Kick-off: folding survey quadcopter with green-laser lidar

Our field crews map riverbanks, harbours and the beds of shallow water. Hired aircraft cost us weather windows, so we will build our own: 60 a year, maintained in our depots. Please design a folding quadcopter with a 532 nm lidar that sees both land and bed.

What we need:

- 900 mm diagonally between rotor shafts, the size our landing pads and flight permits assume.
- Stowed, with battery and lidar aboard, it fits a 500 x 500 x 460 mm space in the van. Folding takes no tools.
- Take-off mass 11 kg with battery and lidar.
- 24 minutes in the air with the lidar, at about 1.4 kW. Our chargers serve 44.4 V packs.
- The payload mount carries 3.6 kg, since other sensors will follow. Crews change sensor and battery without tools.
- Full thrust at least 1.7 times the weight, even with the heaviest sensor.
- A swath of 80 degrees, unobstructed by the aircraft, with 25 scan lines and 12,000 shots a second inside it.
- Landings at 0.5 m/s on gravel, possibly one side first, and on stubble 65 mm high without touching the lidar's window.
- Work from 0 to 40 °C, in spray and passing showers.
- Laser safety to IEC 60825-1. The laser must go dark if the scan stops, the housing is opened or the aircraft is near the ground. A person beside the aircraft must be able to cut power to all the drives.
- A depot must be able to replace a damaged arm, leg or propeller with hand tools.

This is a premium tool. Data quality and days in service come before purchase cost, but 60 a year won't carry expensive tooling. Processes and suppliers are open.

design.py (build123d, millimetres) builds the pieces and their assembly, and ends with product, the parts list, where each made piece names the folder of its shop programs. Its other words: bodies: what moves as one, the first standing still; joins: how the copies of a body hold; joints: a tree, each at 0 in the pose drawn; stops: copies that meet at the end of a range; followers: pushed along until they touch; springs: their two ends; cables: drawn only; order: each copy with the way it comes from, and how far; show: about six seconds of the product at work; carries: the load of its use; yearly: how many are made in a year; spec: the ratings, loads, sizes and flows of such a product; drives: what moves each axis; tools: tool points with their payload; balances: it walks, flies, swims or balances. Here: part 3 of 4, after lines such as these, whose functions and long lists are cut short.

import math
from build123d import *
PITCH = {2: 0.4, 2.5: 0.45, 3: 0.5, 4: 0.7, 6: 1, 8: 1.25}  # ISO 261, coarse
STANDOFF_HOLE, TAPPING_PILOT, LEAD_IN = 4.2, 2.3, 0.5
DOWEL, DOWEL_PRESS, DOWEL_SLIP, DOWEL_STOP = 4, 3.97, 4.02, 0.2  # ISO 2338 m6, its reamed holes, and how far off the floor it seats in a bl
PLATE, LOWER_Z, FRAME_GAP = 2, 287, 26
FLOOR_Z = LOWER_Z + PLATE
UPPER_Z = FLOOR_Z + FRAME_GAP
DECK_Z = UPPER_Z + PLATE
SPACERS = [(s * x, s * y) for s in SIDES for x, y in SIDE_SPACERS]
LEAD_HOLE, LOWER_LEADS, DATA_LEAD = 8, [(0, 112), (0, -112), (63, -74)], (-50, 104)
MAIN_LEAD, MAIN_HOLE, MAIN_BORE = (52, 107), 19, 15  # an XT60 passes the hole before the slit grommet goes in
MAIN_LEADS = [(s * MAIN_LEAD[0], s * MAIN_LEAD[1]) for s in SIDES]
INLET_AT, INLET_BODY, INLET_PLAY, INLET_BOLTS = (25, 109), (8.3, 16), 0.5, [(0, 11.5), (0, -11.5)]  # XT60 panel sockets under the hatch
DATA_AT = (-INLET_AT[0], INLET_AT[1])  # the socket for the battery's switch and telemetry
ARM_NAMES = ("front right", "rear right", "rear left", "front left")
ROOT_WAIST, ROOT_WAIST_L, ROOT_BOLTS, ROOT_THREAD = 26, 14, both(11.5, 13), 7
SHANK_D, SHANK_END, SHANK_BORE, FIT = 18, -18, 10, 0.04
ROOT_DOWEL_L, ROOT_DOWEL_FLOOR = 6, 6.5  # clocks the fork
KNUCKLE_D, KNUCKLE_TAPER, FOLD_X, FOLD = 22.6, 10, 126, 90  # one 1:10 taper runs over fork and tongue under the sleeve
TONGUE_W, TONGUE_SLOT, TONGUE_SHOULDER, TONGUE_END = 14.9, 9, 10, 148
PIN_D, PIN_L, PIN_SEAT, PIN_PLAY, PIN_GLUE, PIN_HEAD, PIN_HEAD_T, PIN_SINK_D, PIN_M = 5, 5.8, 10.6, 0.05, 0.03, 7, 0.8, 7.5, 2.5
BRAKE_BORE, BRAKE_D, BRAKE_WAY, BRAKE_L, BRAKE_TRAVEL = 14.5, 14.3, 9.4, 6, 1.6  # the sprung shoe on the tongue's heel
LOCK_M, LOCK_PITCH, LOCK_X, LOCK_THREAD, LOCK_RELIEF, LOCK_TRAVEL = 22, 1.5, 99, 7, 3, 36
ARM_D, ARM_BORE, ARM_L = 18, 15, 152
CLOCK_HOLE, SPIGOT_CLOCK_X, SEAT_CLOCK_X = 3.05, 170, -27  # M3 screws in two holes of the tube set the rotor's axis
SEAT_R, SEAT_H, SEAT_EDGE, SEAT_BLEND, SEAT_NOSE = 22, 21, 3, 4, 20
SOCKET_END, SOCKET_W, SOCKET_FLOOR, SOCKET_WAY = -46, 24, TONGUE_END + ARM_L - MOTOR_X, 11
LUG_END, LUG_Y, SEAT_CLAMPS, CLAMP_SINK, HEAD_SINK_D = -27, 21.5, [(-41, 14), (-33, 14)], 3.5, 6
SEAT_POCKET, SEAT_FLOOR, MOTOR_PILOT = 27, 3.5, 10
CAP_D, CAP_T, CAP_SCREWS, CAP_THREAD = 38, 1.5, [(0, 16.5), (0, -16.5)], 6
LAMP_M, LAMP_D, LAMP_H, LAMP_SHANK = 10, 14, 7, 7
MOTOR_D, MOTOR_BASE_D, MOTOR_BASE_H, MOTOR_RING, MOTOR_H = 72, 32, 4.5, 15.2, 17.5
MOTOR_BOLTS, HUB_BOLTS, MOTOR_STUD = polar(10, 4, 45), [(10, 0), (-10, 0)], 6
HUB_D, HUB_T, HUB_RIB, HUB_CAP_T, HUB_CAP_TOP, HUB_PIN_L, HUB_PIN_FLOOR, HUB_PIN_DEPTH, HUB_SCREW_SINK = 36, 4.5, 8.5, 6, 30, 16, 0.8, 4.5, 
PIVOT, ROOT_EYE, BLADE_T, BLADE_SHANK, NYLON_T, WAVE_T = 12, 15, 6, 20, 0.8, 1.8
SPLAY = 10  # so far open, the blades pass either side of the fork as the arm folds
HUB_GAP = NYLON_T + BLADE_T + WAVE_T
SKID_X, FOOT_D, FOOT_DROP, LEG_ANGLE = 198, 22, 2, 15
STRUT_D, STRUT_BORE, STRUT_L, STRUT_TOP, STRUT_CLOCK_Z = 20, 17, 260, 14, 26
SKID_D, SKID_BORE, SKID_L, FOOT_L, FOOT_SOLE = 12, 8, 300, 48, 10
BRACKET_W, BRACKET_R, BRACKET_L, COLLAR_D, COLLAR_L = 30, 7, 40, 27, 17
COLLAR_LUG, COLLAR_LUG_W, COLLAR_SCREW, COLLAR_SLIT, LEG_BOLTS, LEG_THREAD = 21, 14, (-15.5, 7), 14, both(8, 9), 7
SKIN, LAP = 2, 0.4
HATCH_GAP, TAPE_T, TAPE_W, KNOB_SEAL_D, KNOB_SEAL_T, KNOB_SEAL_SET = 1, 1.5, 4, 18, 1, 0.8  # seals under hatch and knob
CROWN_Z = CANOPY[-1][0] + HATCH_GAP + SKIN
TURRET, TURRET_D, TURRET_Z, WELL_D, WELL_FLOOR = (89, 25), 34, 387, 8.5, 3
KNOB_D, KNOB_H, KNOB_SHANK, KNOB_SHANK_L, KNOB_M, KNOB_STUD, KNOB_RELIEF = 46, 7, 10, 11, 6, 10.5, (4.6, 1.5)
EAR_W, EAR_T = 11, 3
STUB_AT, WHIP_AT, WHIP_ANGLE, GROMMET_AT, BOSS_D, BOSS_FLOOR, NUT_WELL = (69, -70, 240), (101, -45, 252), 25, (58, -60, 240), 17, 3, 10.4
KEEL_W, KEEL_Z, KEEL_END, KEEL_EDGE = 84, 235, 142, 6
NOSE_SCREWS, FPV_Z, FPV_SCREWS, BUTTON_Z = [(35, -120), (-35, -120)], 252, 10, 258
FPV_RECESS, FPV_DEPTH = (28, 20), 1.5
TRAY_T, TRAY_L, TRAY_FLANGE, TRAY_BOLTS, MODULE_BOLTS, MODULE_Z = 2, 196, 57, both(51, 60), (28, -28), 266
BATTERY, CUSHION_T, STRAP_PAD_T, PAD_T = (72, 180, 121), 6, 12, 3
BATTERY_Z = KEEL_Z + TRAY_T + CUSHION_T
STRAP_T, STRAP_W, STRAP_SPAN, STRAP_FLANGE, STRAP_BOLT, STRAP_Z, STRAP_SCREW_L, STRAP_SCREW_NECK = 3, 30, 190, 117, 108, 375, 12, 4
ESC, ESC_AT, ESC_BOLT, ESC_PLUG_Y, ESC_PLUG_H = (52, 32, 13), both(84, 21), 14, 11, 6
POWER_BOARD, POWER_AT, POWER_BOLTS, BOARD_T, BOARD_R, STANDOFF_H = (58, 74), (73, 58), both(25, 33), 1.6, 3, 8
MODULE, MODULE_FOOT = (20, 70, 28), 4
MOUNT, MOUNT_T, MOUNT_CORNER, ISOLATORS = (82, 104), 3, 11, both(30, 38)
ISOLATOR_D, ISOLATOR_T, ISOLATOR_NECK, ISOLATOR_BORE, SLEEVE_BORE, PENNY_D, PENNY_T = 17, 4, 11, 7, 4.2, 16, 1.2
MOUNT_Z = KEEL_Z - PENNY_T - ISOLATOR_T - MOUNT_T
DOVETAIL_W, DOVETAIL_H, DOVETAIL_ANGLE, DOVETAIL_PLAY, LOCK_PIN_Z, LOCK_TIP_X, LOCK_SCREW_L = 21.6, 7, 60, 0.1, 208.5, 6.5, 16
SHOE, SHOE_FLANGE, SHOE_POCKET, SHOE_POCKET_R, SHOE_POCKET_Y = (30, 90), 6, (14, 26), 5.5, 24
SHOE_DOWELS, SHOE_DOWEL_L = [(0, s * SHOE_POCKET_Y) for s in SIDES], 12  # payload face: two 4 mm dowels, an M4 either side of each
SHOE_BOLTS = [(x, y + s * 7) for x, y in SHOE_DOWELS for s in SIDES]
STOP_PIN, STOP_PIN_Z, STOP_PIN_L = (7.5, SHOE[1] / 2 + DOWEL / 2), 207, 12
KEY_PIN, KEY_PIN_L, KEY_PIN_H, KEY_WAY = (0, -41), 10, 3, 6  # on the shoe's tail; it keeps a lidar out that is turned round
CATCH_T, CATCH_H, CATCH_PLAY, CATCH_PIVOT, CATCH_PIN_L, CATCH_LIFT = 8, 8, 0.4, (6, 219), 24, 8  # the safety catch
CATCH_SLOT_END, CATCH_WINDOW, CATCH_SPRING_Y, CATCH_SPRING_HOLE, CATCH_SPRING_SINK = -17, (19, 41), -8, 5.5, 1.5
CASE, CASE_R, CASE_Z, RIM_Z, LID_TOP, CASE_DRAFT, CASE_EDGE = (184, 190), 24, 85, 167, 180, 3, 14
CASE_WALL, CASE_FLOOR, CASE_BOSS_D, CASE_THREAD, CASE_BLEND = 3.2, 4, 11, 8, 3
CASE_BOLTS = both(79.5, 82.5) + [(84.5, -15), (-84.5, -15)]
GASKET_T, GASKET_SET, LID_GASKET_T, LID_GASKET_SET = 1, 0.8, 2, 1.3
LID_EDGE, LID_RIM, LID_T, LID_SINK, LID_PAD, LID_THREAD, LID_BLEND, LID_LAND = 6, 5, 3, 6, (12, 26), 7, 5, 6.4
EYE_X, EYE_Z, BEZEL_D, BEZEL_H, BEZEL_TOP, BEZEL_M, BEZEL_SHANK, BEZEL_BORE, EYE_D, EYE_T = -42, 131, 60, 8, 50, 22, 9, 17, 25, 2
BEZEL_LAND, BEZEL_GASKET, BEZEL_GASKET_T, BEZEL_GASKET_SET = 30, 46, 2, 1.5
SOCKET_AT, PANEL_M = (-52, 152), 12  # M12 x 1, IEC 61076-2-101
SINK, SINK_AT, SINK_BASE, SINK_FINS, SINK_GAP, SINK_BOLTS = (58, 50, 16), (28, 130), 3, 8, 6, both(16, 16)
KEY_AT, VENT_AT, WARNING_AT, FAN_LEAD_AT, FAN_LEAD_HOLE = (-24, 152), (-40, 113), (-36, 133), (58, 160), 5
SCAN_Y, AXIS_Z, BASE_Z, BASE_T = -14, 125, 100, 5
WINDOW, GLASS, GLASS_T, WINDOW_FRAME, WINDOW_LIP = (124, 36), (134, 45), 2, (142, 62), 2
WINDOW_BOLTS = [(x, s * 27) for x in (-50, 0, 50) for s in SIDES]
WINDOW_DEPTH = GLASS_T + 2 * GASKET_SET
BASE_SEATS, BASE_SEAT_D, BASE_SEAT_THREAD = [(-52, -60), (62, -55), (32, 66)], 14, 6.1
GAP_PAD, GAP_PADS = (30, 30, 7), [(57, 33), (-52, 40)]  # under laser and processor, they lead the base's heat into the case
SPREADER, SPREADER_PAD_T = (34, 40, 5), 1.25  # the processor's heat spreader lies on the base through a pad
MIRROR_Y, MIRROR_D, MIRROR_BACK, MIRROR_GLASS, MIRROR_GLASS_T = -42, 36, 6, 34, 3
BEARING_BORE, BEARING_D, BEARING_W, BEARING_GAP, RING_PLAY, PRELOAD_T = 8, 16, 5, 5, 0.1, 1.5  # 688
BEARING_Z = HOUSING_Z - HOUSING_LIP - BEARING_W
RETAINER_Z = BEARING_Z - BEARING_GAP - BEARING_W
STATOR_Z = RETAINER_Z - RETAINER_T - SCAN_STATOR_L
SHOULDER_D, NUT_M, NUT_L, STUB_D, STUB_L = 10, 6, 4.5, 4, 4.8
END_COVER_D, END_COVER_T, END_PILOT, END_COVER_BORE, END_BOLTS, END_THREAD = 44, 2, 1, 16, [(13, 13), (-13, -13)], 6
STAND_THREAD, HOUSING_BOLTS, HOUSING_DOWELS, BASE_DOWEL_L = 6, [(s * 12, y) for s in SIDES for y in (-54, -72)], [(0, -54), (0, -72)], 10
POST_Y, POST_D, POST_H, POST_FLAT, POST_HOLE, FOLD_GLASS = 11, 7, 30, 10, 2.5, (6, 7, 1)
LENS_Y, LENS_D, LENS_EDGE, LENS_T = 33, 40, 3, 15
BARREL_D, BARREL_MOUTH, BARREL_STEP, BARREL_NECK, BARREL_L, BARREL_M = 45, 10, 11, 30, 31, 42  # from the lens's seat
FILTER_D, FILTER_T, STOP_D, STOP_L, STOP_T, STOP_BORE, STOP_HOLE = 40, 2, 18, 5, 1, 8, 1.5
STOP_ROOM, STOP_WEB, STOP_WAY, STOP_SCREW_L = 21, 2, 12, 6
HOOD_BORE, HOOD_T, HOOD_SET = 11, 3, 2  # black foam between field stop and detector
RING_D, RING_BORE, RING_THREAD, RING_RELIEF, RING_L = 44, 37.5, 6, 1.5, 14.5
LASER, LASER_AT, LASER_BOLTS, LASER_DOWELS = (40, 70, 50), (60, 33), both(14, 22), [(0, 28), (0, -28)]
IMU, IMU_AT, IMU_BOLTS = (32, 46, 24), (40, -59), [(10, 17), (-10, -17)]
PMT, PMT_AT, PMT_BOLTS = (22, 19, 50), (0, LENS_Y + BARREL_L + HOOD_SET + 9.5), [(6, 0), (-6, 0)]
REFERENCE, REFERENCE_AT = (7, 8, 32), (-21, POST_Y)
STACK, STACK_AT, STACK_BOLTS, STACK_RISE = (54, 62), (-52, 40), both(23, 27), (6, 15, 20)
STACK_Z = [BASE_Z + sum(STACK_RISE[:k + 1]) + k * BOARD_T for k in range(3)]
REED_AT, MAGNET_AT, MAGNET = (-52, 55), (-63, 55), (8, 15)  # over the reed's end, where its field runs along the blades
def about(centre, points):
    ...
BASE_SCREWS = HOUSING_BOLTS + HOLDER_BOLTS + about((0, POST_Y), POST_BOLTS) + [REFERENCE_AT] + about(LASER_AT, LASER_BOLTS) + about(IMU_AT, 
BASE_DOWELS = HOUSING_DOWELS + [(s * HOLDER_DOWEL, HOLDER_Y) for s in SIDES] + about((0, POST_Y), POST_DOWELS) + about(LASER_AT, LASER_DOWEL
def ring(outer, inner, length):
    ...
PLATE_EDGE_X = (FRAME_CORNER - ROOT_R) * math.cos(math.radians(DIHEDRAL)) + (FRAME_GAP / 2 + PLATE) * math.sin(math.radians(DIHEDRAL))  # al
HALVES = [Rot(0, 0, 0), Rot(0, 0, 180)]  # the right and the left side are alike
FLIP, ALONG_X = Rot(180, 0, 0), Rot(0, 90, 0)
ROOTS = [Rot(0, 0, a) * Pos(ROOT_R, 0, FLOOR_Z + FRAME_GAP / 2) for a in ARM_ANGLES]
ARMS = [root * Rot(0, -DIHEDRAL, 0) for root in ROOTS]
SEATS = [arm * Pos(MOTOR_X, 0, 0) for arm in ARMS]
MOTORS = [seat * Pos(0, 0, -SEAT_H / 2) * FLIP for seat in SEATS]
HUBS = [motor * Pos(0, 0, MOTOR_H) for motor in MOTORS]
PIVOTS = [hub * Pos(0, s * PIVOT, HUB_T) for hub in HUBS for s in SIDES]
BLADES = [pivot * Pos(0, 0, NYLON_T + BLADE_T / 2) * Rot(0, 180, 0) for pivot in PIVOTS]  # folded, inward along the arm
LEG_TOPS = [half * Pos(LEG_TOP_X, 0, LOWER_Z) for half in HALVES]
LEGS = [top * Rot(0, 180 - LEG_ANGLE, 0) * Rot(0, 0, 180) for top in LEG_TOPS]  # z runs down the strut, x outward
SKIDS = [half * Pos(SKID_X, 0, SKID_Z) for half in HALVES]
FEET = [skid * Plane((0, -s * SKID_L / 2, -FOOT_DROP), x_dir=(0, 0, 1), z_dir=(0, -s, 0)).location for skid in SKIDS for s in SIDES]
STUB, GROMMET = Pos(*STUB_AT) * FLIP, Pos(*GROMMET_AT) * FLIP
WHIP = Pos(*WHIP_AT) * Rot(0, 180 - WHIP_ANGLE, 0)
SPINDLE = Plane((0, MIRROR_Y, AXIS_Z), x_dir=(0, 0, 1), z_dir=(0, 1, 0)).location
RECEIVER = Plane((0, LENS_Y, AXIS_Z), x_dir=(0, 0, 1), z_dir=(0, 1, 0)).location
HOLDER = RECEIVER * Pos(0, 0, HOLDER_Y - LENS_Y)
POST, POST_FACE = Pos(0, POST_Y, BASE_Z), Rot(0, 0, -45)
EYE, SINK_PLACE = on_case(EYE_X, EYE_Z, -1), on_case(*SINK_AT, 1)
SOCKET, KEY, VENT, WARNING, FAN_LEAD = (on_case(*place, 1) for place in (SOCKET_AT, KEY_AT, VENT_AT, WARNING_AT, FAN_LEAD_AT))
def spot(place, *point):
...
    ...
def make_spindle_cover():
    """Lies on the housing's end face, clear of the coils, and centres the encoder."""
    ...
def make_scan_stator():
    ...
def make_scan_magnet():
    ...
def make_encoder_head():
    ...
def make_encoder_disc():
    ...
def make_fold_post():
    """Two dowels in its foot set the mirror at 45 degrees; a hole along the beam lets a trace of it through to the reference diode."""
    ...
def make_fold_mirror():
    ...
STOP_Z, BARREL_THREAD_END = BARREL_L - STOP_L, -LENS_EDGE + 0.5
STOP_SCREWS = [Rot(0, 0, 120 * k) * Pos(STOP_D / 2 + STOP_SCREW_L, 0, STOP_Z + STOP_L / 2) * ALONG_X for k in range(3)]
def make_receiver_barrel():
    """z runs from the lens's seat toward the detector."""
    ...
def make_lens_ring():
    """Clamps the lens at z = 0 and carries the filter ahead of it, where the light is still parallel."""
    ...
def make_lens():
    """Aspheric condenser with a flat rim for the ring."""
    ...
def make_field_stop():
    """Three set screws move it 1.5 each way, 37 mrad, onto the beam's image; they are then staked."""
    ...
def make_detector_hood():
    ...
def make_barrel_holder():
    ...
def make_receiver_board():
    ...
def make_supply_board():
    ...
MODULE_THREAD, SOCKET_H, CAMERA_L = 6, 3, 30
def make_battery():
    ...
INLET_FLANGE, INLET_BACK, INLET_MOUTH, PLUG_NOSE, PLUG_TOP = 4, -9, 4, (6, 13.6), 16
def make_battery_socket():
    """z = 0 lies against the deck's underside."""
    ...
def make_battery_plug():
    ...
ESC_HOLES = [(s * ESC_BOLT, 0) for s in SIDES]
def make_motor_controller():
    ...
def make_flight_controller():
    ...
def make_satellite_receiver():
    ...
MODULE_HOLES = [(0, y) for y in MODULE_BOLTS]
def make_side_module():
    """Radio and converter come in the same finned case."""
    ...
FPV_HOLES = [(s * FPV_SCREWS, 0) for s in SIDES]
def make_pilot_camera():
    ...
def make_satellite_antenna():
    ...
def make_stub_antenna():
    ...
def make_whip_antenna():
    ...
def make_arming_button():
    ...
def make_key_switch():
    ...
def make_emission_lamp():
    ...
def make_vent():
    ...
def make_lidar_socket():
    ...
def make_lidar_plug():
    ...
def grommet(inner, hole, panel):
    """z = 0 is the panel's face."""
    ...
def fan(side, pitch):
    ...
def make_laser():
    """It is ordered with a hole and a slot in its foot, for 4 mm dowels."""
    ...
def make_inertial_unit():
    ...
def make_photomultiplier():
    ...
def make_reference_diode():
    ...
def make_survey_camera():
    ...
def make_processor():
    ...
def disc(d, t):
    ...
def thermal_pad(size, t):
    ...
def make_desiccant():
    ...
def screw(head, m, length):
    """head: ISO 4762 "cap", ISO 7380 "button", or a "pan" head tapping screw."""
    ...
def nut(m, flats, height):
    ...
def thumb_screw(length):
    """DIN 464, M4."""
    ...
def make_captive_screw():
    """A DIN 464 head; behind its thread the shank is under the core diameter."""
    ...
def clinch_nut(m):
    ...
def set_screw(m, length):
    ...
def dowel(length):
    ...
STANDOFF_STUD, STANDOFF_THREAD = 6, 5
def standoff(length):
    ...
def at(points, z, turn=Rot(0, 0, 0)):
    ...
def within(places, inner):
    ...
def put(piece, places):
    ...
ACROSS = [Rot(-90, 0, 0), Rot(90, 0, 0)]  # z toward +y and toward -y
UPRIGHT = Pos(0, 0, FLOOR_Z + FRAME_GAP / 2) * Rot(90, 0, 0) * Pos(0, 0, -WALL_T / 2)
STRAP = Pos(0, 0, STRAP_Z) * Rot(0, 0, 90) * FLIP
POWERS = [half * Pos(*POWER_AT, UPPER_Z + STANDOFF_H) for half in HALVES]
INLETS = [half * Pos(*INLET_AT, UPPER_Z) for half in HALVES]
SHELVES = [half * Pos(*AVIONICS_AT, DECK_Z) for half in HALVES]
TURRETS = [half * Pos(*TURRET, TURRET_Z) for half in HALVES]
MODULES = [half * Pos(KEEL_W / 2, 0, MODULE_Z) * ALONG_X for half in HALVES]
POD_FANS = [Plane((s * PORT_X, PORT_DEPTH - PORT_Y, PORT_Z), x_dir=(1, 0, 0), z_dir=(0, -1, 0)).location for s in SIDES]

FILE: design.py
POD_FAN_SCREWS = [POD_FANS[0] * Pos(x, y, 10) for x, y in FAN_30_BOLTS] + [POD_FANS[1] * Pos(x, y, 10) for x, y in FAN_30_BOLTS]
DATA = Pos(*DATA_AT, UPPER_Z)
CATCH = Plane.YZ.location * Pos(*CATCH_PIVOT)
FPV = Pos(0, SKIN + FPV_DEPTH - KEEL_END, FPV_Z) * Rot(90, 0, 0)
BUTTON = Pos(0, KEEL_END, BUTTON_Z) * Rot(-90, 0, 0)
WINDOW_PLACE = Pos(0, SCAN_Y, CASE_Z)
END_COVER = SPINDLE * Pos(0, 0, HOUSING_END)
ENCODER = END_COVER * Pos(0, 0, -END_COVER_T)
BEARINGS = [SPINDLE * Pos(0, 0, z) for z in (BEARING_Z, RETAINER_Z)]
STACK_POSTS = about(STACK_AT, STACK_BOLTS)
ISOLATOR_Z = KEEL_Z - PENNY_T - ISOLATOR_SPAN
GASKET_SUNK = (GASKET_T - GASKET_SET) / 2

if __name__ == "__main__":
    m3x8, m3x6, m3x10, m3x12 = (screw("button", 3, length) for length in (8, 6, 10, 12))
    assembly = Compound(children=[
        Pos(0, 0, LOWER_Z) * make_lower_plate(),  # Lower plate-1
        Pos(0, 0, UPPER_Z) * make_upper_plate(),  # Upper plate-1
        *put(make_long_wall(), within(LONG_WALLS, [UPRIGHT])),  # Long wall
        *put(make_short_wall(), within(SHORT_WALLS, [UPRIGHT])),  # Short wall
        *put(make_frame_spacer(), at(SPACERS, FLOOR_Z)),  # Frame spacer
        *put(make_root_block(), ROOTS),  # Root block
        *put(m3x8, at(ROOT_SCREWS, LOWER_Z, FLIP)),  # Lower root screw
        *put(m3x8, at(ROOT_SCREWS, DECK_Z)),  # Upper root screw
        *put(make_hinge_fork(), ARMS),  # Hinge fork
        *put(screw("cap", 4, 8), within(ARMS, [turn * Pos(0, 0, ROOT_WAIST / 2) for turn in ACROSS])),  # Fork screw
        *put(dowel(ROOT_DOWEL_L), within(ARMS, [Pos(0, 0, ROOT_DOWEL_FLOOR + DOWEL_STOP)])),  # Fork dowel
        *put(make_fold_spring(), within(ARMS, [Pos(SPRING_X, 0, 0) * ALONG_X])),  # Fold spring
        *put(make_brake_shoe(), within(ARMS, [Pos(BRAKE_X, 0, 0) * ALONG_X])),  # Brake shoe
        *put(make_hinge_tongue(), ARMS),  # Hinge tongue
        *put(make_hinge_pin(), within(ARMS, [Pos(FOLD_X, 0, 0) * turn * Pos(0, 0, PIN_SEAT) * FLIP for turn in ACROSS])),  # Hinge pin
        *put(make_lock_sleeve(), within(ARMS, [Pos(LOCK_X, 0, 0) * ALONG_X])),  # Lock sleeve
        *put(make_arm_tube(), within(ARMS, [Pos(TONGUE_END, 0, 0) * ALONG_X])),  # Arm tube
        *put(screw("button", 3, 4), within(ARMS, [Pos(SPIGOT_CLOCK_X, (FIT - ARM_D) / 2, 0) * ACROSS[1]])),  # Tube screw
        *put(make_motor_seat(), SEATS),  # Motor seat
        *put(make_cable_bush(), within(SEATS, [Pos(SOCKET_FLOOR, 0, 0) * ALONG_X])),  # Cable bush
        *put(screw("cap", 3, 16), within(SEATS, at(SEAT_CLAMPS, SEAT_H / 2 - CLAMP_SINK))),  # Seat clamp screw
        *put(screw("button", 3, 5), within(SEATS, [Pos(SEAT_CLOCK_X, -SOCKET_W / 2, 0) * ACROSS[1]])),  # Seat locating screw
        *put(make_seat_cap(), within(SEATS, [Pos(0, 0, SEAT_H / 2)])),  # Seat cap
        *put(screw("button", 2.5, 6), within(SEATS, at(CAP_SCREWS, SEAT_H / 2 + CAP_T))),  # Cap screw
        *put(make_lamp(), within(SEATS, [Pos(SEAT_NOSE, 0, 0) * ALONG_X])),  # Navigation lamp
        *put(make_motor_base(), MOTORS),  # Motor base
        *put(make_motor_stator(), MOTORS),  # Motor stator
        *put(make_motor_bearing(), within(MOTORS, [Pos(0, 0, z) for z in MOTOR_BEARINGS])),  # Motor bearing
        *put(make_motor_bell(), MOTORS),  # Motor bell
        *put(screw("cap", 3, 8), within(SEATS, at(MOTOR_BOLTS, SEAT_FLOOR - SEAT_H / 2))),  # Motor screw
        *put(make_propeller_hub(), HUBS),  # Propeller hub
        *put(dowel(HUB_PIN_L), within(PIVOTS, [Pos(0, 0, HUB_PIN_FLOOR + DOWEL_STOP - HUB_T)])),  # Blade pin
        *put(ring(9, 4.3, NYLON_T), PIVOTS),  # Blade washer
        *put(make_blade_ccw(), BLADES[0:2] + BLADES[4:6]),  # Blade CCW
        *put(make_blade_cw(), BLADES[2:4] + BLADES[6:8]),  # Blade CW
        *put(ring(8, 5, WAVE_T), within(PIVOTS, [Pos(0, 0, NYLON_T + BLADE_T)])),  # Blade spring washer
        *put(make_hub_cap(), within(HUBS, [Pos(0, 0, HUB_T + HUB_GAP)])),  # Hub cap
        *put(screw("cap", 3, 20), within(HUBS, at(HUB_BOLTS, HUB_T + HUB_GAP + HUB_CAP_T - HUB_SCREW_SINK))),  # Hub screw
        *put(make_leg_bracket(), LEGS),  # Leg bracket
        *put(make_leg_block(), within(LEG_TOPS, [Pos(0, 0, PLATE)])),  # Leg block
        *put(screw("cap", 4, 35), at(LEG_SCREWS, DECK_Z)),  # Leg screw
        *put(screw("cap", 4, 14), within(LEGS, [Pos(COLLAR_SCREW[0], COLLAR_LUG_W / 2, BRACKET_END - COLLAR_SCREW[1]) * ACROSS[0]])),  # Collar screw
        *put(make_strut_tube(), within(LEGS, [Pos(0, 0, STRUT_TOP)])),  # Strut tube
        *put(m3x8, within(LEGS, [Pos(0, BRACKET_W / 2, STRUT_CLOCK_Z) * ACROSS[0]])),  # Strut screw
        *put(make_skid_tee(), within(SKIDS, [Rot(0, -LEG_ANGLE, 0)])),  # Skid tee
        *put(ring(SKID_D, SKID_BORE, SKID_L), within(SKIDS, [ACROSS[0] * Pos(0, 0, -SKID_L / 2)])),  # Skid tube
        *put(make_foot(), FEET),  # Foot
        *put(make_side_cover(), HALVES),  # Side cover
        *put(m3x12, at(SPACERS, DECK_Z + WELL_FLOOR)),  # Cover screw
        *put(make_satellite_antenna(), TURRETS),  # Satellite antenna
        *put(nut(8, 13, 4), within(TURRETS, [Pos(0, 0, -BOSS_FLOOR - 4)])),  # Antenna nut
        Pos() * make_radome(),  # Radome-1
        Pos() * make_battery_hatch(),  # Battery hatch-1
        *put(make_hatch_seal(), HALVES),  # Hatch seal
        Pos(0, 0, CROWN_Z + (KNOB_SEAL_SET - KNOB_SEAL_T) / 2) * ring(KNOB_SEAL_D, KNOB_SHANK, KNOB_SEAL_T),  # Knob seal-1

        Pos(0, 0, CROWN_Z + KNOB_SEAL_SET) * make_hatch_knob(),  # Hatch knob-1
        HALVES[0] * make_right_pod(),  # Right pod-1
        HALVES[1] * make_left_pod(),  # Left pod-1
        *put(m3x12, at(SPACERS, LOWER_Z - EAR_T, FLIP)),  # Pod screw
        *put(fan(30, 24), POD_FANS),  # Pod fan
        *put(screw("pan", 2.9, 16), POD_FAN_SCREWS),  # Pod fan screw
        STUB * make_stub_antenna(),  # Stub antenna-1
        WHIP * make_whip_antenna(),  # Whip antenna-1
        *put(nut(6, 10, 3), within([STUB, WHIP], [Pos(0, 0, -BOSS_FLOOR - 3)])),  # Radio antenna nut
        HALVES[1] * GROMMET * grommet(5, LEAD_HOLE, BOSS_FLOOR),  # Grommet-1
        *put(grommet(5, LEAD_HOLE, PLATE), at(LOWER_LEADS, FLOOR_Z) + at([DATA_LEAD], DECK_Z)),  # Plate grommet
        *put(grommet(MAIN_BORE, MAIN_HOLE, PLATE), at(MAIN_LEADS, DECK_Z)),  # Main grommet
        HALVES[0] * make_nose_cover(),  # Nose cover-1
        HALVES[1] * make_tail_cover(),  # Tail cover-1
        *put(screw("pan", 2.9, 9.5), at(KEEL_SCREWS, FLOOR_Z)),  # Keel screw
        FPV * make_pilot_camera(),  # Pilot camera-1
        *put(screw("cap", 2, 6), within([FPV], at(FPV_HOLES, SKIN))),  # Camera screw
        BUTTON * make_arming_button(),  # Arming button-1
        *put(nut(PANEL_M, 15, 3), [BUTTON * Pos(0, 0, -SKIN - 3), *within([SOCKET, KEY], [Pos(0, 0, -CASE_WALL - 3)])]),  # Panel nut
        Pos(0, 0, KEEL_Z) * make_battery_tray(),  # Battery tray-1
        *put(m3x10, at(TRAY_BOLTS, FLOOR_Z + TRAY_T)),  # Tray screw
        *put(nut(3, 5.5, 4), at(TRAY_BOLTS, LOWER_Z, FLIP)),  # Tray nut
        *put(clinch_nut(4), at(ISOLATORS, KEEL_Z + TRAY_T)),  # Tray clinch nut
        Pos(0, 0, KEEL_Z + TRAY_T) * make_battery_pad(),  # Battery pad-1
        Pos(0, 0, BATTERY_Z) * make_battery(),  # Battery-1
        *put(make_battery_socket(), INLETS),  # Battery socket
        *put(screw("button", 2.5, 6), at(INLET_SCREWS, DECK_Z)),  # Socket screw
        *put(make_battery_plug(), INLETS),  # Battery plug
        DATA * make_battery_socket(),  # Battery data socket-1
        DATA * make_battery_plug(),  # Battery data plug-1
        STRAP * make_battery_strap(),  # Battery strap-1
        STRAP * Pos(0, 0, STRAP_T) * make_strap_pad(),  # Strap pad-1
        STRAP * Pos(0, 0, STRAP_T) * clinch_nut(KNOB_M),  # Strap clinch nut-1
        *put(clinch_nut(4), at(STRAP_SCREWS, UPPER_Z, FLIP)),  # Deck clinch nut
        *put(make_captive_screw(), at(STRAP_SCREWS, DECK_Z + STRAP_T)),  # Strap thumb screw
        *put(make_motor_controller(), [Pos(x, y, FLOOR_Z) * Rot(0, 0, 0 if y > 0 else 180) for x, y in ESC_AT]),  # Motor controller
        *put(m3x6, at(ESC_SCREWS, LOWER_Z, FLIP)),  # Controller screw
        *put(ring(STANDOFF_HOLE, 3, STANDOFF_H), at(POWER_SCREWS, UPPER_Z)),  # Deck standoff
        *put(make_power_board(), POWERS),  # Power board
        *put(m3x6, within(POWERS, at(POWER_BOLTS, BOARD_T))),  # Board screw
        *put(make_avionics_pad(), SHELVES),  # Avionics pad
        SHELVES[0] * Pos(0, 0, PAD_T) * make_satellite_receiver(),  # Satellite receiver-1
        SHELVES[1] * Pos(0, 0, PAD_T) * make_flight_controller(),  # Flight controller-1
        MODULES[0] * make_side_module(),  # Radio-1
        MODULES[1] * make_side_module(),  # Lidar converter-1
        *put(clinch_nut(3), within(MODULES, at(MODULE_HOLES, -TRAY_T, FLIP))),  # Module clinch nut
        *put(m3x8, within(MODULES, at(MODULE_HOLES, MODULE_FOOT))),  # Module screw
        Pos() * make_mount_plate(),  # Mount plate-1
        Pos(*STOP_PIN, STOP_PIN_Z) * dowel(STOP_PIN_L),  # Stop pin-1
        CATCH * make_payload_catch(),  # Payload catch-1
        CATCH * Pos(0, 0, -CATCH_PIN_L / 2) * dowel(CATCH_PIN_L),  # Catch pin-1
        Pos(0, CATCH_SPRING_Y, CATCH_SEAT) * make_catch_spring(),  # Catch spring-1
        *put(make_isolator(), at(ISOLATORS, MOUNT_Z + MOUNT_T) + at(ISOLATORS, MOUNT_Z, FLIP)),  # Isolator
        *put(make_isolator_sleeve(), at(ISOLATORS, ISOLATOR_Z)),  # Isolator sleeve
        *put(ring(PENNY_D, 4.3, PENNY_T), at(ISOLATORS, ISOLATOR_Z, FLIP) + at(ISOLATORS, KEEL_Z, FLIP)),  # Isolator washer
        *put(screw("button", 4, 18), at(ISOLATORS, ISOLATOR_Z - PENNY_T, FLIP)),  # Isolator screw
        Pos(LOCK_TIP_X + LOCK_SCREW_L, 0, LOCK_PIN_Z) * ALONG_X * thumb_screw(LOCK_SCREW_L),  # Payload lock screw-1
        Pos() * make_payload_shoe(),  # Payload shoe-1
        *put(screw("cap", 4, 12), at(SHOE_BOLTS, LID_TOP + SHOE_FLANGE)),  # Shoe screw
        *put(dowel(SHOE_DOWEL_L), at(SHOE_DOWELS, LID_TOP - LID_THREAD + DOWEL_STOP)),  # Shoe dowel
        Pos(*KEY_PIN, KEY_PIN_Z) * dowel(KEY_PIN_L),  # Key pin-1
        Pos() * make_lidar_case(),  # Lidar case-1
        Pos() * make_lidar_lid(),  # Lidar lid-1
        Pos(0, 0, RIM_Z + (LID_GASKET_SET - LID_GASKET_T) / 2) * make_lid_gasket(),  # Lid gasket-1
        *put(screw("cap", 3, 14), at(CASE_BOLTS, LID_TOP - LID_SINK)),  # Lid screw
        SOCKET * make_lidar_socket(),  # Lidar socket-1
        SOCKET * make_lidar_plug(),  # Lidar plug-1
        Pos(*MAGNET_AT, LID_TOP - LID_T - MAGNET[1]) * disc(*MAGNET),  # Lid magnet-1
        Pos(50, -50, LID_TOP - LID_T) * make_desiccant(),  # Desiccant-1
        WINDOW_PLACE * make_window_frame(),  # Window frame-1
        *put(make_window_gasket(), within([WINDOW_PLACE], [Pos(0, 0, z - GASKET_SUNK) for z in (-GASKET_SET, -WINDOW_DEPTH)])),  # Window gasket
        WINDOW_PLACE * Pos(0, 0, -GASKET_SET - GLASS_T) * make_window_glass(),  # Window glass-1
        *put(m3x10, within([WINDOW_PLACE], at(WINDOW_BOLTS, -WINDOW_DEPTH - WINDOW_LIP, FLIP))),  # Window screw
        EYE * Pos(0, 0, (BEZEL_GASKET_SET - BEZEL_GASKET_T) / 2) * make_bezel_gasket(),  # Bezel gasket-1
        EYE * make_port_bezel(),  # Port bezel-1
        EYE * Pos(0, 0, EYE_SEAT) * disc(EYE_D, EYE_T),  # Port glass-1
        EYE * Pos(0, 0, -CASE_WALL) * make_survey_camera(),  # Survey camera-1
        SINK_PLACE * make_heat_sink(),  # Heat sink-1
        SINK_PLACE * Pos(0, 0, SINK[2]) * fan(40, 32),  # Lidar fan-1
        *put(screw("cap", 3, 30), within([SINK_PLACE], at(SINK_BOLTS, SINK[2] + 10))),  # Sink screw
        KEY * make_key_switch(),  # Key switch-1
        VENT * make_vent(),  # Vent-1
        WARNING * make_emission_lamp(),  # Emission lamp-1
        FAN_LEAD * grommet(2.5, FAN_LEAD_HOLE, CASE_WALL),  # Fan grommet-1
        Pos(0, 0, BASE_Z - BASE_T) * make_optical_base(),  # Optical base-1
        *put(thermal_pad(GAP_PAD, GAP_PAD[2]), at(GAP_PADS, CASE_Z + CASE_FLOOR)),  # Gap pad
        *put(screw("button", 4, 10), at(BASE_SEATS, BASE_Z)),  # Seat screw
        *put(m3x10, at(BASE_SCREWS, BASE_Z - BASE_T, FLIP)),  # Bench screw
        *put(dowel(BASE_DOWEL_L), at(BASE_DOWELS, BASE_Z - BASE_T)),  # Bench dowel
        SPINDLE * make_spindle_housing(),  # Spindle housing-1
        *put(ring(BEARING_D, 11, BEARING_W), BEARINGS),  # Bearing outer ring
        *put(ring(10.6, BEARING_BORE, BEARING_W), BEARINGS),  # Bearing inner ring
        BEARINGS[1] * Pos(0, 0, BEARING_W + PRELOAD_T) * make_bearing_spacer(),  # Bearing spacer-1
        BEARINGS[1] * Pos(0, 0, BEARING_W) * ring(BEARING_D - 2 * RING_PLAY, 13, PRELOAD_T),  # Preload spring-1
        BEARINGS[1] * Pos(0, 0, BEARING_W) * make_shaft_spacer(),  # Shaft spacer-1
        SPINDLE * Pos(0, 0, STATOR_SEAT_Z) * FLIP * make_bearing_retainer(),  # Bearing retainer-1
        SPINDLE * Pos(0, 0, STATOR_Z) * make_scan_stator(),  # Scan motor stator-1
        SPINDLE * Pos(0, 0, STATOR_Z) * make_scan_magnet(),  # Scan motor rotor-1
        SPINDLE * Pos(0, 0, STATOR_Z - 3) * nut(NUT_M, 10, 3),  # Spindle nut-1
        END_COVER * make_spindle_cover(),  # Spindle cover-1
        ENCODER * make_encoder_head(),  # Encoder head-1
        ENCODER * make_encoder_disc(),  # Encoder disc-1
        *put(screw("cap", 2.5, 8), within([ENCODER], at(END_BOLTS, -2, FLIP))),  # Encoder screw
        SPINDLE * make_mirror_rotor(),  # Mirror rotor-1
        SPINDLE * MIRROR_FACE.location * make_scan_mirror(),  # Scan mirror-1
        POST * make_fold_post(),  # Fold post-1
        POST * POST_FACE * Pos(-FOLD_GLASS[2] / 2, 0, AXIS_H) * make_fold_mirror(),  # Fold mirror-1
        HOLDER * make_barrel_holder(),  # Barrel holder-1
        HOLDER * ALONG_X * Pos(0, 0, (BARREL_NECK - FIT) / 2 + 5) * set_screw(4, 5),  # Barrel screw-1
        RECEIVER * make_receiver_barrel(),  # Receiver barrel-1
        RECEIVER * make_lens(),  # Receiver lens-1
        RECEIVER * Pos(0, 0, -LENS_EDGE) * make_lens_ring(),  # Lens ring-1
        RECEIVER * Pos(0, 0, -LENS_EDGE - RING_L) * disc(FILTER_D, FILTER_T),  # Filter-1
        RECEIVER * Pos(0, 0, STOP_Z) * make_field_stop(),  # Field stop-1
        *put(set_screw(3, STOP_SCREW_L), within([RECEIVER], STOP_SCREWS)),  # Aiming screw
        RECEIVER * Pos(0, 0, BARREL_L + (HOOD_SET - HOOD_T) / 2) * make_detector_hood(),  # Detector hood-1
        Pos(*PMT_AT, BASE_Z) * make_photomultiplier(),  # Photomultiplier-1
        Pos(*REFERENCE_AT, BASE_Z) * make_reference_diode(),  # Reference diode-1
        Pos(*LASER_AT, BASE_Z) * make_laser(),  # Laser-1
        Pos(*IMU_AT, BASE_Z) * make_inertial_unit(),  # Inertial unit-1
        *put(standoff(STACK_RISE[0]), at(STACK_POSTS, BASE_Z)),  # Low standoff
        Pos(*STACK_AT, BASE_Z) * thermal_pad(SPREADER, SPREADER_PAD_T),  # Processor pad-1
        Pos(*STACK_AT, STACK_Z[0]) * make_processor(),  # Processor-1
        *put(standoff(STACK_RISE[1]), at(STACK_POSTS, STACK_Z[0] + BOARD_T)),  # Middle standoff
        Pos(*STACK_AT, STACK_Z[1]) * make_receiver_board(),  # Receiver board-1
        *put(standoff(STACK_RISE[2]), at(STACK_POSTS, STACK_Z[1] + BOARD_T)),  # High standoff
        Pos(*STACK_AT, STACK_Z[2]) * make_supply_board(),  # Supply board-1
        *put(m3x6, at(STACK_POSTS, STACK_Z[2] + BOARD_T)),  # Stack screw
    ])


# ======== The product

def made(name, material, finish, **more):
    return {name: {"folder": name.lower().replace(" ", "_"), "material": material, "finish": finish, **more}}


def unit(name, sold_as, material, finish, grams, **more):
    return {name: {"bought": sold_as, "material": material, "finish": finish, "grams": grams, **more}}


def standard(sold_as, *names, finish="blackened steel"):
    return {name: {"bought": sold_as, "finish": finish} for name in names}


def thread(male, d, points, z0, z1, pitch=None):
    return [{"male": male, "d": d, "pitch": pitch or PITCH[d], "from": [x, y, z0], "to": [x, y, z1]} for x, y in points]


def stud(d, length, pitch=None):
    return thread(True, d, [(0, 0)], 0, -length, pitch)


def feet(points):
    return thread(False, 3, points, 0, MODULE_THREAD)


# Screws in metal go in with thread locker, which also seals those through the lidar's floor and rear wall; the heat sink lies on thermal paste
AL, HARD_AL, SHEET_AL, BLACK = "aluminium 6061-T6", "aluminium 7075-T6", "aluminium 5052-H32", "black anodised"
CARBON, WHITE, PALE = "#1c1c1e plastic", "#f4f4f2 paint", "#deded9 paint"
MOTOR = "brushless outrunner motor 6608, 150 KV, 44 V, 25 A peak, 0.8 N m rated, 1.5 N m peak"
SCAN_MOTOR, SCAN_ENCODER = "frameless brushless motor 25 x 8, 24 V, 0.02 N m rated", "optical kit encoder, 17 bit with index, 4 mm bore, 5 V"
pieces = {
    **made("Lower plate", AL, BLACK), **made("Upper plate", AL, BLACK), **made("Long wall", AL, BLACK), **made("Short wall", AL, BLACK),
    **made("Frame spacer", AL, BLACK), **made("Root block", AL, BLACK),
    **made("Hinge fork", HARD_AL, BLACK, threads=[{"male": True, "d": LOCK_M, "pitch": LOCK_PITCH, "from": [LOCK_X, 0, 0], "to": [LOCK_X + LOCK_THREAD, 0, 0]}]),
    **made("Hinge tongue", HARD_AL, BLACK), **made("Hinge pin", "stainless steel 303", "stainless steel"),
    **made("Brake shoe", "phenolic laminate", "#6b4423 plastic"), **made("Fold spring", "stainless steel 304", "stainless steel"),
    **made("Lock sleeve", HARD_AL, BLACK, threads=thread(False, LOCK_M, [(0, 0)], 0, LOCK_THREAD, LOCK_PITCH)),
    **made("Motor seat", AL, BLACK, threads=[{"male": False, "d": LAMP_M, "pitch": 1, "from": [SEAT_NOSE, 0, 0], "to": [SEAT_POCKET / 2, 0, 0]}]),
    **made("Seat cap", AL, BLACK), **made("Propeller hub", AL, BLACK), **made("Hub cap", AL, BLACK),
    **made("Leg bracket", AL, BLACK), **made("Leg block", AL, BLACK), **made("Skid tee", "PA12", "black plastic"), **made("Foot", "rubber EPDM", "black rubber"),
    **made("Side cover", "PA12", WHITE), **made("Battery hatch", "PA12", "#8e9194 paint"), **made("Hatch knob", HARD_AL, BLACK), **made("Radome", "PA12", "#23282b paint"),
    **made("Right pod", "PA12", "black plastic"), **made("Left pod", "PA12", "black plastic"), **made("Nose cover", "PA12", "black plastic"), **made("Tail cover", "PA12", "black plastic"),
    **made("Battery tray", SHEET_AL, BLACK), **made("Battery strap", SHEET_AL, BLACK),
    **made("Battery pad", "foam", "dark grey foam"), **made("Strap pad", "foam", "dark grey foam"), **made("Avionics pad", "foam", "dark grey foam"),
    **made("Power board", "FR4", "green"), **made("Supply board", "FR4", "green"), **made("Receiver board", "FR4", "green"),
    **made("Mount plate", AL, BLACK), **made("Payload shoe", AL, BLACK), **made("Isolator", "silicone", "black rubber"), **made("Isolator sleeve", AL, "aluminium"),
    **made("Payload catch", AL, BLACK), **made("Catch spring", "stainless steel 304", "stainless steel"),
    **made("Lidar case", "aluminium A356", PALE), **made("Lidar lid", AL, PALE), **made("Lid gasket", "foam", "light grey foam"),
    **made("Window frame", AL, PALE), **made("Window gasket", "rubber EPDM", "black rubber"), **made("Heat sink", AL, BLACK),
    **made("Port bezel", AL, PALE), **made("Bezel gasket", "silicone", "light grey rubber"),
    **made("Optical base", AL, BLACK), **made("Spindle housing", AL, BLACK), **made("Bearing spacer", AL, "aluminium"), **made("Bearing retainer", AL, "aluminium"),
    **made("Spindle cover", AL, BLACK), **made("Mirror rotor", HARD_AL, BLACK), **made("Shaft spacer", AL, "aluminium"), **made("Fold post", AL, BLACK),
    **made("Barrel holder", AL, BLACK), **made("Field stop", AL, BLACK), **made("Detector hood", "foam", "black foam"),
    **made("Receiver barrel", AL, BLACK, threads=thread(False, BARREL_M, [(0, 0)], -BARREL_MOUTH, BARREL_THREAD_END - 2, 1)),
    **made("Lens ring", AL, BLACK, threads=thread(True, BARREL_M, [(0, 0)], 0, -RING_THREAD, 1)),
    **unit("Arm tube", "roll-wrapped carbon fibre tube 18 x 15, ground to h9, 152 long, with two cross holes", "carbon fibre", CARBON, 19),
    **unit("Strut tube", "roll-wrapped carbon fibre tube 20 x 17, ground to h9, 260 long, with a cross hole", "carbon fibre", CARBON, 35),
    **unit("Skid tube", "roll-wrapped carbon fibre tube 12 x 8, 300 long", "carbon fibre", CARBON, 29),
    **unit("Motor base", MOTOR, "aluminium 7075", BLACK, 14, threads=thread(False, 3, MOTOR_BOLTS, 0, MOTOR_BASE_H)),
    **unit("Motor stator", MOTOR, "copper on silicon steel", "#4a2c1a paint", 108),
    **unit("Motor bearing", MOTOR, "stainless steel", "stainless steel", 2),
    **unit("Motor bell", MOTOR, "aluminium and steel", BLACK, 72, threads=thread(False, 3, HUB_BOLTS, MOTOR_H, MOTOR_BOSS_Z)),
    **unit("Blade CCW", "folding propeller blade 21 x 10 inch, counter-clockwise", "carbon fibre", CARBON, 24),
    **unit("Blade CW", "folding propeller blade 21 x 10 inch, clockwise", "carbon fibre", CARBON, 24),
    **unit("Navigation lamp", "LED navigation lamp 12 V 1 W, M10 x 1", "PC", "#c9c9c0 plastic", 3, threads=stud(LAMP_M, LAMP_SHANK, 1)),
    **unit("Battery", "smart battery 12S 44.4 V 16 Ah of semi-solid lithium-ion pouch cells, hard case with lifting loops, with protection, thermistor, current sensor, CAN, "
           "and a 150 A soft-start switch that an outside contact holds on", "lithium cells", "#30343a plastic", 3300),  # 1.25 l of cells at 570 Wh/l and 260 Wh/kg
    **unit("Battery data socket", "keyed panel socket, 6 poles, with two M2.5 nuts in its flange", "PA6", "black plastic", 5, threads=thread(False, 2.5, INLET_BOLTS, 0, -INLET_FLANGE)),
    **unit("Battery data plug", "keyed cable plug, 6 poles", "PA6", "black plastic", 3),
    **unit("Battery socket", "XT60 panel socket 60 A, with two M2.5 nuts in its flange", "PA6", "yellow plastic", 6, threads=thread(False, 2.5, INLET_BOLTS, 0, -INLET_FLANGE)),
    **unit("Battery plug", "XT60 cable plug 60 A", "PA6", "yellow plastic", 4),
    **unit("Motor controller", "brushless speed controller 12S 40 A, CAN, potted, with plugs and a 12 V lamp output", "aluminium", BLACK, 42, threads=feet(ESC_HOLES)),
    **unit("Flight controller", "flight controller 5 V 2.5 W with two inertial units, barometer and compass", "aluminium", "#d9731a paint", 62),
    **unit("Satellite receiver", "dual-antenna RTK GNSS receiver 5 V 1.5 W, CAN and time pulse", "aluminium", BLACK, 42),
    **unit("Satellite antenna", "multi-band GNSS antenna, M8 bulkhead", "ASA", "black plastic", 18, threads=stud(8, 10)),
    **unit("Radio", "command and video radio 2.4 GHz, 12 V 4 W", "aluminium", BLACK, 58),
    **unit("Lidar converter", "isolated DC-DC converter 36-60 V to 24 V 75 W, with isolated CAN and time-pulse ports", "aluminium", "aluminium", 85),
    **unit("Stub antenna", "stub antenna 2.4 GHz, M6 bulkhead", "TPE", "black rubber", 6, threads=stud(6, 8)),
    **unit("Whip antenna", "whip antenna 2.4 GHz, M6 bulkhead", "TPE", "black rubber", 5, threads=stud(6, 8)),
    **unit("Pilot camera", "FPV camera 12 V 1 W", "ABS", "black plastic", 14, threads=thread(False, 2, FPV_HOLES, 0, -5)),
    **unit("Arming button", "sealed latching push button switch 12 mm, lit, 5 V", "stainless steel", "stainless steel", 8, threads=stud(PANEL_M, 14, 1)),
    **unit("Panel nut", "panel nut M12 x 1", "brass", "nickel", 2, threads=thread(False, PANEL_M, [(0, 0)], 0, 3, 1)),
    **unit("Pod fan", "axial fan 30 x 30 x 10, 12 V 0.8 W", "PBT", "dark grey plastic", 9),
    **unit("Lidar fan", "axial fan 40 x 40 x 10, 24 V 1.2 W, IP55", "PBT", "black plastic", 15),
    **unit("Grommet", "rubber grommet 5 x 8 x 3", "rubber", "black rubber", 0.4),
    **unit("Cable bush", "push-in rubber cable bush for a hole of 11, bore 9.5, 8 long", "rubber", "black rubber", 0.3),
    **unit("Plate grommet", "rubber grommet 5 x 8 x 2", "rubber", "black rubber", 0.3),
    **unit("Main grommet", "slit rubber grommet 15 x 19 x 2", "rubber", "black rubber", 0.8),
    **unit("Hatch seal", "self-adhesive closed-cell EPDM foam tape 4 x 1.5", "foam", "black foam", 0.4),
    **unit("Knob seal", "EPDM sealing washer 10 x 18 x 1", "rubber EPDM", "black rubber", 0.2),
    **unit("Fan grommet", "sealing rubber grommet 2.5 x 5 x 3", "rubber", "black rubber", 0.2),
    **unit("Blade spring washer", "crest-to-crest wave spring washer 5 x 8, free height 2.8, 30 N at 1.8", "stainless spring steel 301", "stainless steel", 0.1),
    **unit("Preload spring", "bearing preload wave spring washer 13 x 15.8, free height 2.5, 25 N at 1.5", "stainless spring steel 301", "stainless steel", 0.1),
    **unit("Strap thumb screw", "captive knurled thumb screw M4 x 12", "stainless steel", "stainless steel", 8, threads=thread(True, 4, [(0, 0)], -STRAP_SCREW_NECK, -STRAP_SCREW_L)),
    **unit("Payload lock screw", "knurled thumb screw DIN 464 M4 x 16, with a nylon locking patch", "steel", "blackened steel", 9, threads=stud(4, LOCK_SCREW_L)),
    **unit("Isolator washer", "penny washer M4, 16 x 1.2", "steel", "blackened steel", 1.8),
    **unit("Lidar socket", "M12 panel socket with O-ring, 12 poles, IP67", "brass", "nickel", 14, threads=stud(PANEL_M, 10, 1) + thread(True, PANEL_M, [(0, 0)], 3, 11, 1)),
    **unit("Lidar plug", "M12 cable plug, 12 poles, IP67", "TPU", "light grey plastic", 12, threads=thread(False, PANEL_M, [(0, 0)], 4, 11, 1)),
    **unit("Key switch", "key switch 12 mm with O-ring, 24 V 0.5 A, IP65", "zinc", "nickel", 14, threads=stud(PANEL_M, 15, 1)),
    **unit("Vent", "membrane vent plug M12 x 1 with O-ring", "PA6", "light grey plastic", 2, threads=stud(PANEL_M, 5, 1)),
    **unit("Emission lamp", "LED signal lamp 24 V 0.3 W, M12 x 1 with O-ring, IP67", "PC", "#d9731a plastic", 4, threads=stud(PANEL_M, 8, 1)),
    **unit("Processor pad", "self-adhesive thermal gap pad 34 x 40 x 1.25, 6 W/m K", "silicone", "grey rubber", 5),
    **unit("Gap pad", "self-adhesive thermal gap pad 30 x 30 x 7, 6 W/m K", "silicone", "grey rubber", 19),
    **unit("Desiccant", "silica gel sachet 4 g, self-adhesive", "silica gel", "white plastic", 4),
    **unit("Window glass", "window glass 134 x 45 x 2, anti-reflection coated for 532 nm", "glass", "clear", 30),
    **unit("Port glass", "cover glass 25 x 2, coated", "glass", "#101214 plastic", 2.5),
    **unit("Survey camera", "colour camera with lens, 5 V 2 W, M22 x 1 front thread", "aluminium", BLACK, 55, threads=thread(False, BEZEL_M, [(0, 0)], 0, -7, 1)),
    **unit("Laser", "pulsed laser module 532 nm, 60 kHz, with driver, beam expander and a shutter that shuts without power, 24 V 25 W", "aluminium", "aluminium", 330, threads=feet(LASER_BOLTS)),
    **unit("Inertial unit", "MEMS inertial navigation unit 5 V 1.5 W", "aluminium", "#b3261e paint", 60, threads=feet(IMU_BOLTS)),
    **unit("Photomultiplier", "photomultiplier module with its high-voltage supply, 5 V 0.3 W", "aluminium", BLACK, 55, threads=feet(PMT_BOLTS)),
    **unit("Reference diode", "fast photodiode module 5 V", "aluminium", BLACK, 10, threads=feet([(0, 0)])),
    **unit("Processor", "FPGA digitiser and processor module 2.5 GS/s with solid-state storage and heat spreader, 5 V 9 W", "FR4", "#1f5f3a plastic", 48),
    **unit("Scan motor stator", SCAN_MOTOR, "copper on silicon steel", "copper", 17), **unit("Scan motor rotor", SCAN_MOTOR, "steel", "steel", 6),
    **unit("Encoder head", SCAN_ENCODER, "PBT", "black plastic", 4), **unit("Encoder disc", SCAN_ENCODER, "aluminium", "aluminium", 1),
    **unit("Scan mirror", "elliptical front-surface mirror 34 x 48 x 3", "glass", "chrome", 10),
    **unit("Fold mirror", "front-surface mirror 6 x 7 x 1, 99 % at 532 nm", "glass", "chrome", 0.1),
    **unit("Receiver lens", "aspheric condenser lens 40 mm, f 40 mm", "glass", "clear", 28),
    **unit("Filter", "band-pass filter 532 nm, 3 nm wide, 40 x 2", "glass", "#2f9e57 plastic", 6),
    **unit("Lid magnet", "neodymium magnet 8 x 15", "neodymium", "nickel", 5.7),
    **{k: v for name, length in zip(("Low standoff", "Middle standoff", "High standoff"), STACK_RISE) for k, v in unit(
        name, f"male-female hexagon standoff M3 x {length} + {STANDOFF_STUD}", "brass", "nickel", 0.2 * length, threads=stud(3, STANDOFF_STUD) + thread(False, 3, [(0, 0)], length, length - STANDOFF_THREAD)).items()},
    **standard("ISO7380 M3x6", "Controller screw", "Board screw", "Stack screw"),
    **standard("ISO7380 M3x8", "Lower root screw", "Upper root screw", "Module screw", "Strut screw"),
    **standard("ISO7380 M3x4", "Tube screw"), **standard("ISO7380 M3x5", "Seat locating screw"), **standard("ISO4026 M3x6", "Aiming screw"),
    **standard("ISO7380 M3x10", "Tray screw", "Window screw", "Bench screw"),
    **standard("ISO7380 M3x12", "Cover screw", "Pod screw", finish="stainless steel"),
    **standard("ISO7380 M2.5x6", "Cap screw", "Socket screw"), **standard("ISO4762 M4x35", "Leg screw"), **standard("ISO7380 M4x10", "Seat screw"), **standard("ISO7380 M4x18", "Isolator screw"),
    **standard("ISO4762 M2x6", "Camera screw"), **standard("ISO4762 M2.5x8", "Encoder screw"), **standard("ISO4762 M3x8", "Motor screw"),
    **standard("ISO4762 M3x14", "Lid screw", finish="stainless steel"), **standard("ISO4762 M3x16", "Seat clamp screw"),
    **standard("ISO4762 M3x20", "Hub screw"), **standard("ISO4762 M3x30", "Sink screw"),
    **standard("ISO4762 M4x8", "Fork screw"), **standard("ISO4762 M4x12", "Shoe screw"), **standard("ISO4762 M4x14", "Collar screw"), **standard("ISO4026 M4x5", "Barrel screw"),
    **standard("TAPPING 2.9x9.5", "Keel screw"), **standard("TAPPING 2.9x16", "Pod fan screw"),
    **standard("ISO10511 M3", "Tray nut"), **standard("ISO4035 M6", "Radio antenna nut", "Spindle nut"), **standard("ISO4035 M8", "Antenna nut"),
    **standard("CLINCH M4", "Tray clinch nut", "Deck clinch nut", finish="zinc steel"), **standard("CLINCH M6", "Strap clinch nut", finish="zinc steel"),
    **standard("CLINCH M3", "Module clinch nut", finish="zinc steel"), **standard("STANDOFF M3x8", "Deck standoff", finish="zinc steel"),
    **unit("Blade pin", "dowel pin ISO 8734 4 x 16, m6, hardened martensitic stainless steel", "stainless steel", "stainless steel", 1.6), **standard("ISO2338 4x12", "Stop pin", "Shoe dowel", finish="stainless steel"),
    **standard("ISO2338 4x10", "Bench dowel", "Key pin", finish="stainless steel"), **standard("ISO2338 4x6", "Fork dowel", finish="stainless steel"),
    **standard("ISO2338 4x24", "Catch pin", finish="stainless steel"),
    **standard("NYLON M4", "Blade washer", finish="white plastic"),
    **standard("BEARING 688", "Bearing outer ring", "Bearing inner ring", finish="steel"),
}


def nth(name, k, each=1):
    """The k-th set of a piece's copies, from 0."""
    return [f"{name}-{k * each + n + 1}" for n in range(each)]


def every(name, count):
    return nth(name, 0, count)


def step(copies, direction, travel=30):
    return {"put": [copies] if isinstance(copies, str) else copies, "from": list(direction), "travel": travel}


def joined(how, first, *others):
    return [[other, first, how] for other in others]


UP, DOWN = (0, 0, 1), (0, 0, -1)

ROTOR_TORQUE, ROTOR_PEAK, ROTOR_RPM, SCAN_RPM = 0.8, 1.5, 5400, 1800
LOCK_OPEN, LOCK_PARKED = (360 * travel / LOCK_PITCH for travel in (LOCK_TRAVEL, LOCK_X - PLATE_EDGE_X))
bodies, joints, joins, stops, drives, followers, springs, groups = {"frame": []}, [], [], [], [], [], [], []

for k, (name, arm, seat) in enumerate(zip(ARM_NAMES, ARMS, SEATS)):
    n, out, across, up = k + 1, way(arm, 1, 0, 0), way(arm, 0, 1, 0), way(arm, 0, 0, 1)
    inward, back, down = way(arm, -1, 0, 0), way(arm, 0, -1, 0), way(arm, 0, 0, -1)
    blades, pins, screws = nth("Blade CW" if k % 2 else "Blade CCW", k // 2, 2), nth("Hinge pin", k, 2), nth("Fork screw", k, 2)
    motor = [f"Motor base-{n}", f"Motor stator-{n}", *nth("Motor bearing", k, 2)]
    bodies[f"{name} arm"] = [f"Hinge tongue-{n}", f"Arm tube-{n}", f"Motor seat-{n}", f"Seat cap-{n}", f"Navigation lamp-{n}", f"Cable bush-{n}", f"Tube screw-{n}", f"Seat locating screw-{n}", *motor,
                             *nth("Seat clamp screw", k, 2), *nth("Cap screw", k, 2), *nth("Motor screw", k, 4)]
    bodies[f"{name} sleeve"], bodies[f"{name} brake"] = [f"Lock sleeve-{n}"], [f"Brake shoe-{n}"]
    bodies[f"{name} rotor"] = [f"Motor bell-{n}", f"Propeller hub-{n}", f"Hub cap-{n}", *[c for piece in ("Hub screw", "Blade pin", "Blade washer", "Blade spring washer") for c in nth(piece, k, 2)]]
    joints += [
        # Folded, the blades stand up either side of the fork, which keeps the rotor from turning
        {"name": f"{name} fold", "type": "hinge", "on": "frame", "moves": f"{name} arm", "at": spot(arm, FOLD_X, 0, 0), "axis": across, "range": [0, FOLD],
         "after": {f"{name} lock": LOCK_OPEN, f"{name} blade A": SPLAY, f"{name} blade B": SPLAY}, "holds_by": [f"Brake shoe-{n}", f"Hinge tongue-{n}"]},
        {"name": f"{name} brake", "type": "slide", "on": "frame", "moves": f"{name} brake", "at": spot(arm, BRAKE_X, 0, 0), "axis": out, "range": [0, BRAKE_TRAVEL]},
        # The sleeve leaves its thread after 7 mm and slides the rest of its way
        {"name": f"{name} lock", "type": "screw", "on": "frame", "moves": f"{name} sleeve", "at": spot(arm, LOCK_X, 0, 0), "axis": inward, "pitch": LOCK_PITCH, "range": [0, LOCK_PARKED]},
        {"name": f"{name} rotor", "type": "hinge", "on": f"{name} arm", "moves": f"{name} rotor", "at": spot(seat, 0, 0, 0), "axis": down if k % 2 else up}]
    followers.append({"joint": f"{name} brake", "between": [f"Brake shoe-{n}", f"Hinge tongue-{n}"], "toward": 1})
    springs.append({"copy": f"Fold spring-{n}", "from": ["frame", spot(arm, SPRING_X, 0, 0)], "to": [f"{name} brake", spot(arm, BRAKE_X, 0, 0)]})
    drives.append({"joint": f"{name} rotor", "by": [f"Motor stator-{n}", f"Motor bell-{n}"], "rated": ROTOR_TORQUE, "peak": ROTOR_PEAK, "speed": 6 * ROTOR_RPM})
    for b, (letter, copy) in enumerate(zip("AB", blades)):
        bodies[f"{name} blade {letter}"] = [copy]
        joints.append({"name": f"{name} blade {letter}", "type": "hinge", "on": f"{name} rotor", "moves": f"{name} blade {letter}", "at": spot(BLADES[2 * k + b], 0, 0, 0), "axis": down if b else up,
                       "range": [0, 180], "holds_by": [f"Blade spring washer-{2 * k + b + 1}", copy]})
        stops += [{"joint": f"{name} blade {letter}", "at": end, "between": [copy, f"Propeller hub-{n}"]} for end in (0, 180)]
    stops += [{"joint": f"{name} fold", "at": 0, "between": [f"Hinge tongue-{n}", f"Hinge fork-{n}"]}, {"joint": f"{name} lock", "at": 0, "between": [f"Lock sleeve-{n}", f"Hinge tongue-{n}"]},
              {"joint": f"{name} lock", "at": LOCK_PARKED, "between": [f"Lock sleeve-{n}", "Upper plate-1"]}]
    joins += joined("glue", f"Hinge fork-{n}", *pins, f"Root block-{n}") + joined("press", f"Root block-{n}", f"Fork dowel-{n}") + joined("glue", f"Hinge tongue-{n}", f"Arm tube-{n}")
    joins += joined("clamp", f"Arm tube-{n}", f"Motor seat-{n}") + joined("press", f"Motor seat-{n}", f"Cable bush-{n}") + joined("glue", f"Propeller hub-{n}", *nth("Blade pin", k, 2))
    groups += [
        {"group": f"{name} seat", "steps": [{"put": [f"Motor seat-{n}"]}, step(f"Cable bush-{n}", inward, 40)]},
        {"group": f"{name} arm", "steps": [
            {"put": [f"Hinge fork-{n}"]}, step(f"Fold spring-{n}", out, 60), step(f"Brake shoe-{n}", out, 35), step(f"Hinge tongue-{n}", out),
            step(pins[0], across, 10), step(pins[1], back, 10), step(f"Lock sleeve-{n}", inward, 170),
            step(f"Root block-{n}", inward, 45), step(f"Fork dowel-{n}", up, 10), step(screws[0], across, 15), step(screws[1], back, 15),
            step(f"Arm tube-{n}", out, 50), step(f"Tube screw-{n}", back, 10), step(f"@{name} seat", out, 40), step(f"Seat locating screw-{n}", back, 10),
            step(nth("Seat clamp screw", k, 2), up), step(f"Navigation lamp-{n}", out, 12), step(motor + [f"Motor bell-{n}"], down),
            step(nth("Motor screw", k, 4), up), step(f"Seat cap-{n}", up, 10), step(nth("Cap screw", k, 2), up, 12)]},
        {"group": f"{name} propeller", "steps": [
            {"put": [f"Propeller hub-{n}"]}, step(nth("Blade pin", k, 2), down, 15), step(nth("Blade washer", k, 2), down, 15), *[step(copy, down, 15) for copy in blades[::1 if k % 2 else -1]],
            step(nth("Blade spring washer", k, 2), down, 10), step(f"Hub cap-{n}", down, 10)]}]

for k, leg in enumerate(LEGS):
    n, feet_of = k + 1, nth("Foot", k, 2)
    joins += joined("clamp", f"Strut tube-{n}", f"Leg bracket-{n}") + joined("glue", f"Skid tee-{n}", f"Strut tube-{n}", f"Skid tube-{n}") + joined("glue", f"Skid tube-{n}", *feet_of)
    groups.append({"group": f"leg {n}", "steps": [
        {"put": [f"Skid tee-{n}"]}, step(f"Skid tube-{n}", (0, 1, 0), 185), *[step(copy, way(FEET[2 * k + f], 0, 0, 1), 45) for f, copy in enumerate(feet_of)],
        step(f"Strut tube-{n}", way(leg, 0, 0, -1), 35), step(f"Leg bracket-{n}", way(leg, 0, 0, -1), 50), step([f"Strut screw-{n}", f"Collar screw-{n}"], way(leg, 0, 1, 0), 20)]})

bodies["mirror"] = ["Mirror rotor-1", "Scan mirror-1", "Shaft spacer-1", "Scan motor rotor-1", "Spindle nut-1", "Encoder disc-1", *every("Bearing inner ring", 2)]
joints.append({"name": "scan mirror", "type": "hinge", "on": "frame", "moves": "mirror", "at": (0, MIRROR_Y, AXIS_Z), "axis": (0, -1, 0)})
drives.append({"joint": "scan mirror", "by": ["Scan motor stator-1", "Scan motor rotor-1"], "rated": 0.02, "peak": 0.05, "speed": 6 * SCAN_RPM})

bodies["catch"] = ["Payload catch-1"]
joints.append({"name": "payload catch", "type": "hinge", "on": "frame", "moves": "catch", "at": (0, *CATCH_PIVOT), "axis": (1, 0, 0), "range": [0, CATCH_LIFT]})
stops += [{"joint": "payload catch", "at": end, "between": ["Payload catch-1", "Mount plate-1"]} for end in (0, CATCH_LIFT)]
springs.append({"copy": "Catch spring-1", "from": ["frame", (0, CATCH_SPRING_Y, CATCH_SEAT)], "to": ["catch", (0, CATCH_SPRING_Y, CATCH_SPRING_TOP)]})

joins += (
    joined("glue", "Lower plate-1", *every("Long wall", 4), *every("Short wall", 8), *every("Leg block", 2)) + [[f"Hatch seal-{n}", f"Side cover-{n}", "glue"] for n in (1, 2)]
    + joined("press", "Battery tray-1", *every("Tray clinch nut", 4), *every("Module clinch nut", 4)) + joined("press", "Battery strap-1", "Strap clinch nut-1")
    + joined("press", "Upper plate-1", *every("Deck clinch nut", 2), *every("Deck standoff", 8))
    + [[f"Battery {kind}plug-{n}", f"Battery {kind}socket-{n}", "press"] for kind, n in (("", 1), ("", 2), ("data ", 1))]  # held by the spring of their contacts and pulled by hand
    + joined("glue", "Battery tray-1", "Battery pad-1") + joined("glue", "Battery strap-1", "Strap pad-1") + joined("glue", "Upper plate-1", *every("Avionics pad", 2))
    + joined("glue", "Avionics pad-1", "Satellite receiver-1") + joined("glue", "Avionics pad-2", "Flight controller-1") + joined("glue", "Side cover-1", "Radome-1")
    + joined("press", "Mount plate-1", "Stop pin-1", "Catch pin-1") + joined("press", "Payload shoe-1", "Key pin-1") + joined("press", "Lidar lid-1", *every("Shoe dowel", 2))
    + joined("press", "Optical base-1", *every("Bench dowel", len(BASE_DOWELS))) + joined("glue", "Optical base-1", "Processor pad-1")
    + joined("glue", "Lidar lid-1", "Lid magnet-1", "Desiccant-1") + joined("glue", "Port bezel-1", "Port glass-1")
    + joined("glue", "Window glass-1", *every("Window gasket", 2)) + joined("glue", "Lidar case-1", "Window gasket-1", *every("Gap pad", 2))  # all self-adhesive
    + joined("glue", "Mirror rotor-1", "Scan mirror-1", "Scan motor rotor-1", "Encoder disc-1")  # the nut clamps the motor's rotor as well
    + joined("glue", "Spindle housing-1", "Scan motor stator-1", "Bearing outer ring-1") + joined("glue", "Fold post-1", "Fold mirror-1") + joined("glue", "Field stop-1", "Detector hood-1")
    + joined("glue", "Lens ring-1", "Filter-1"))
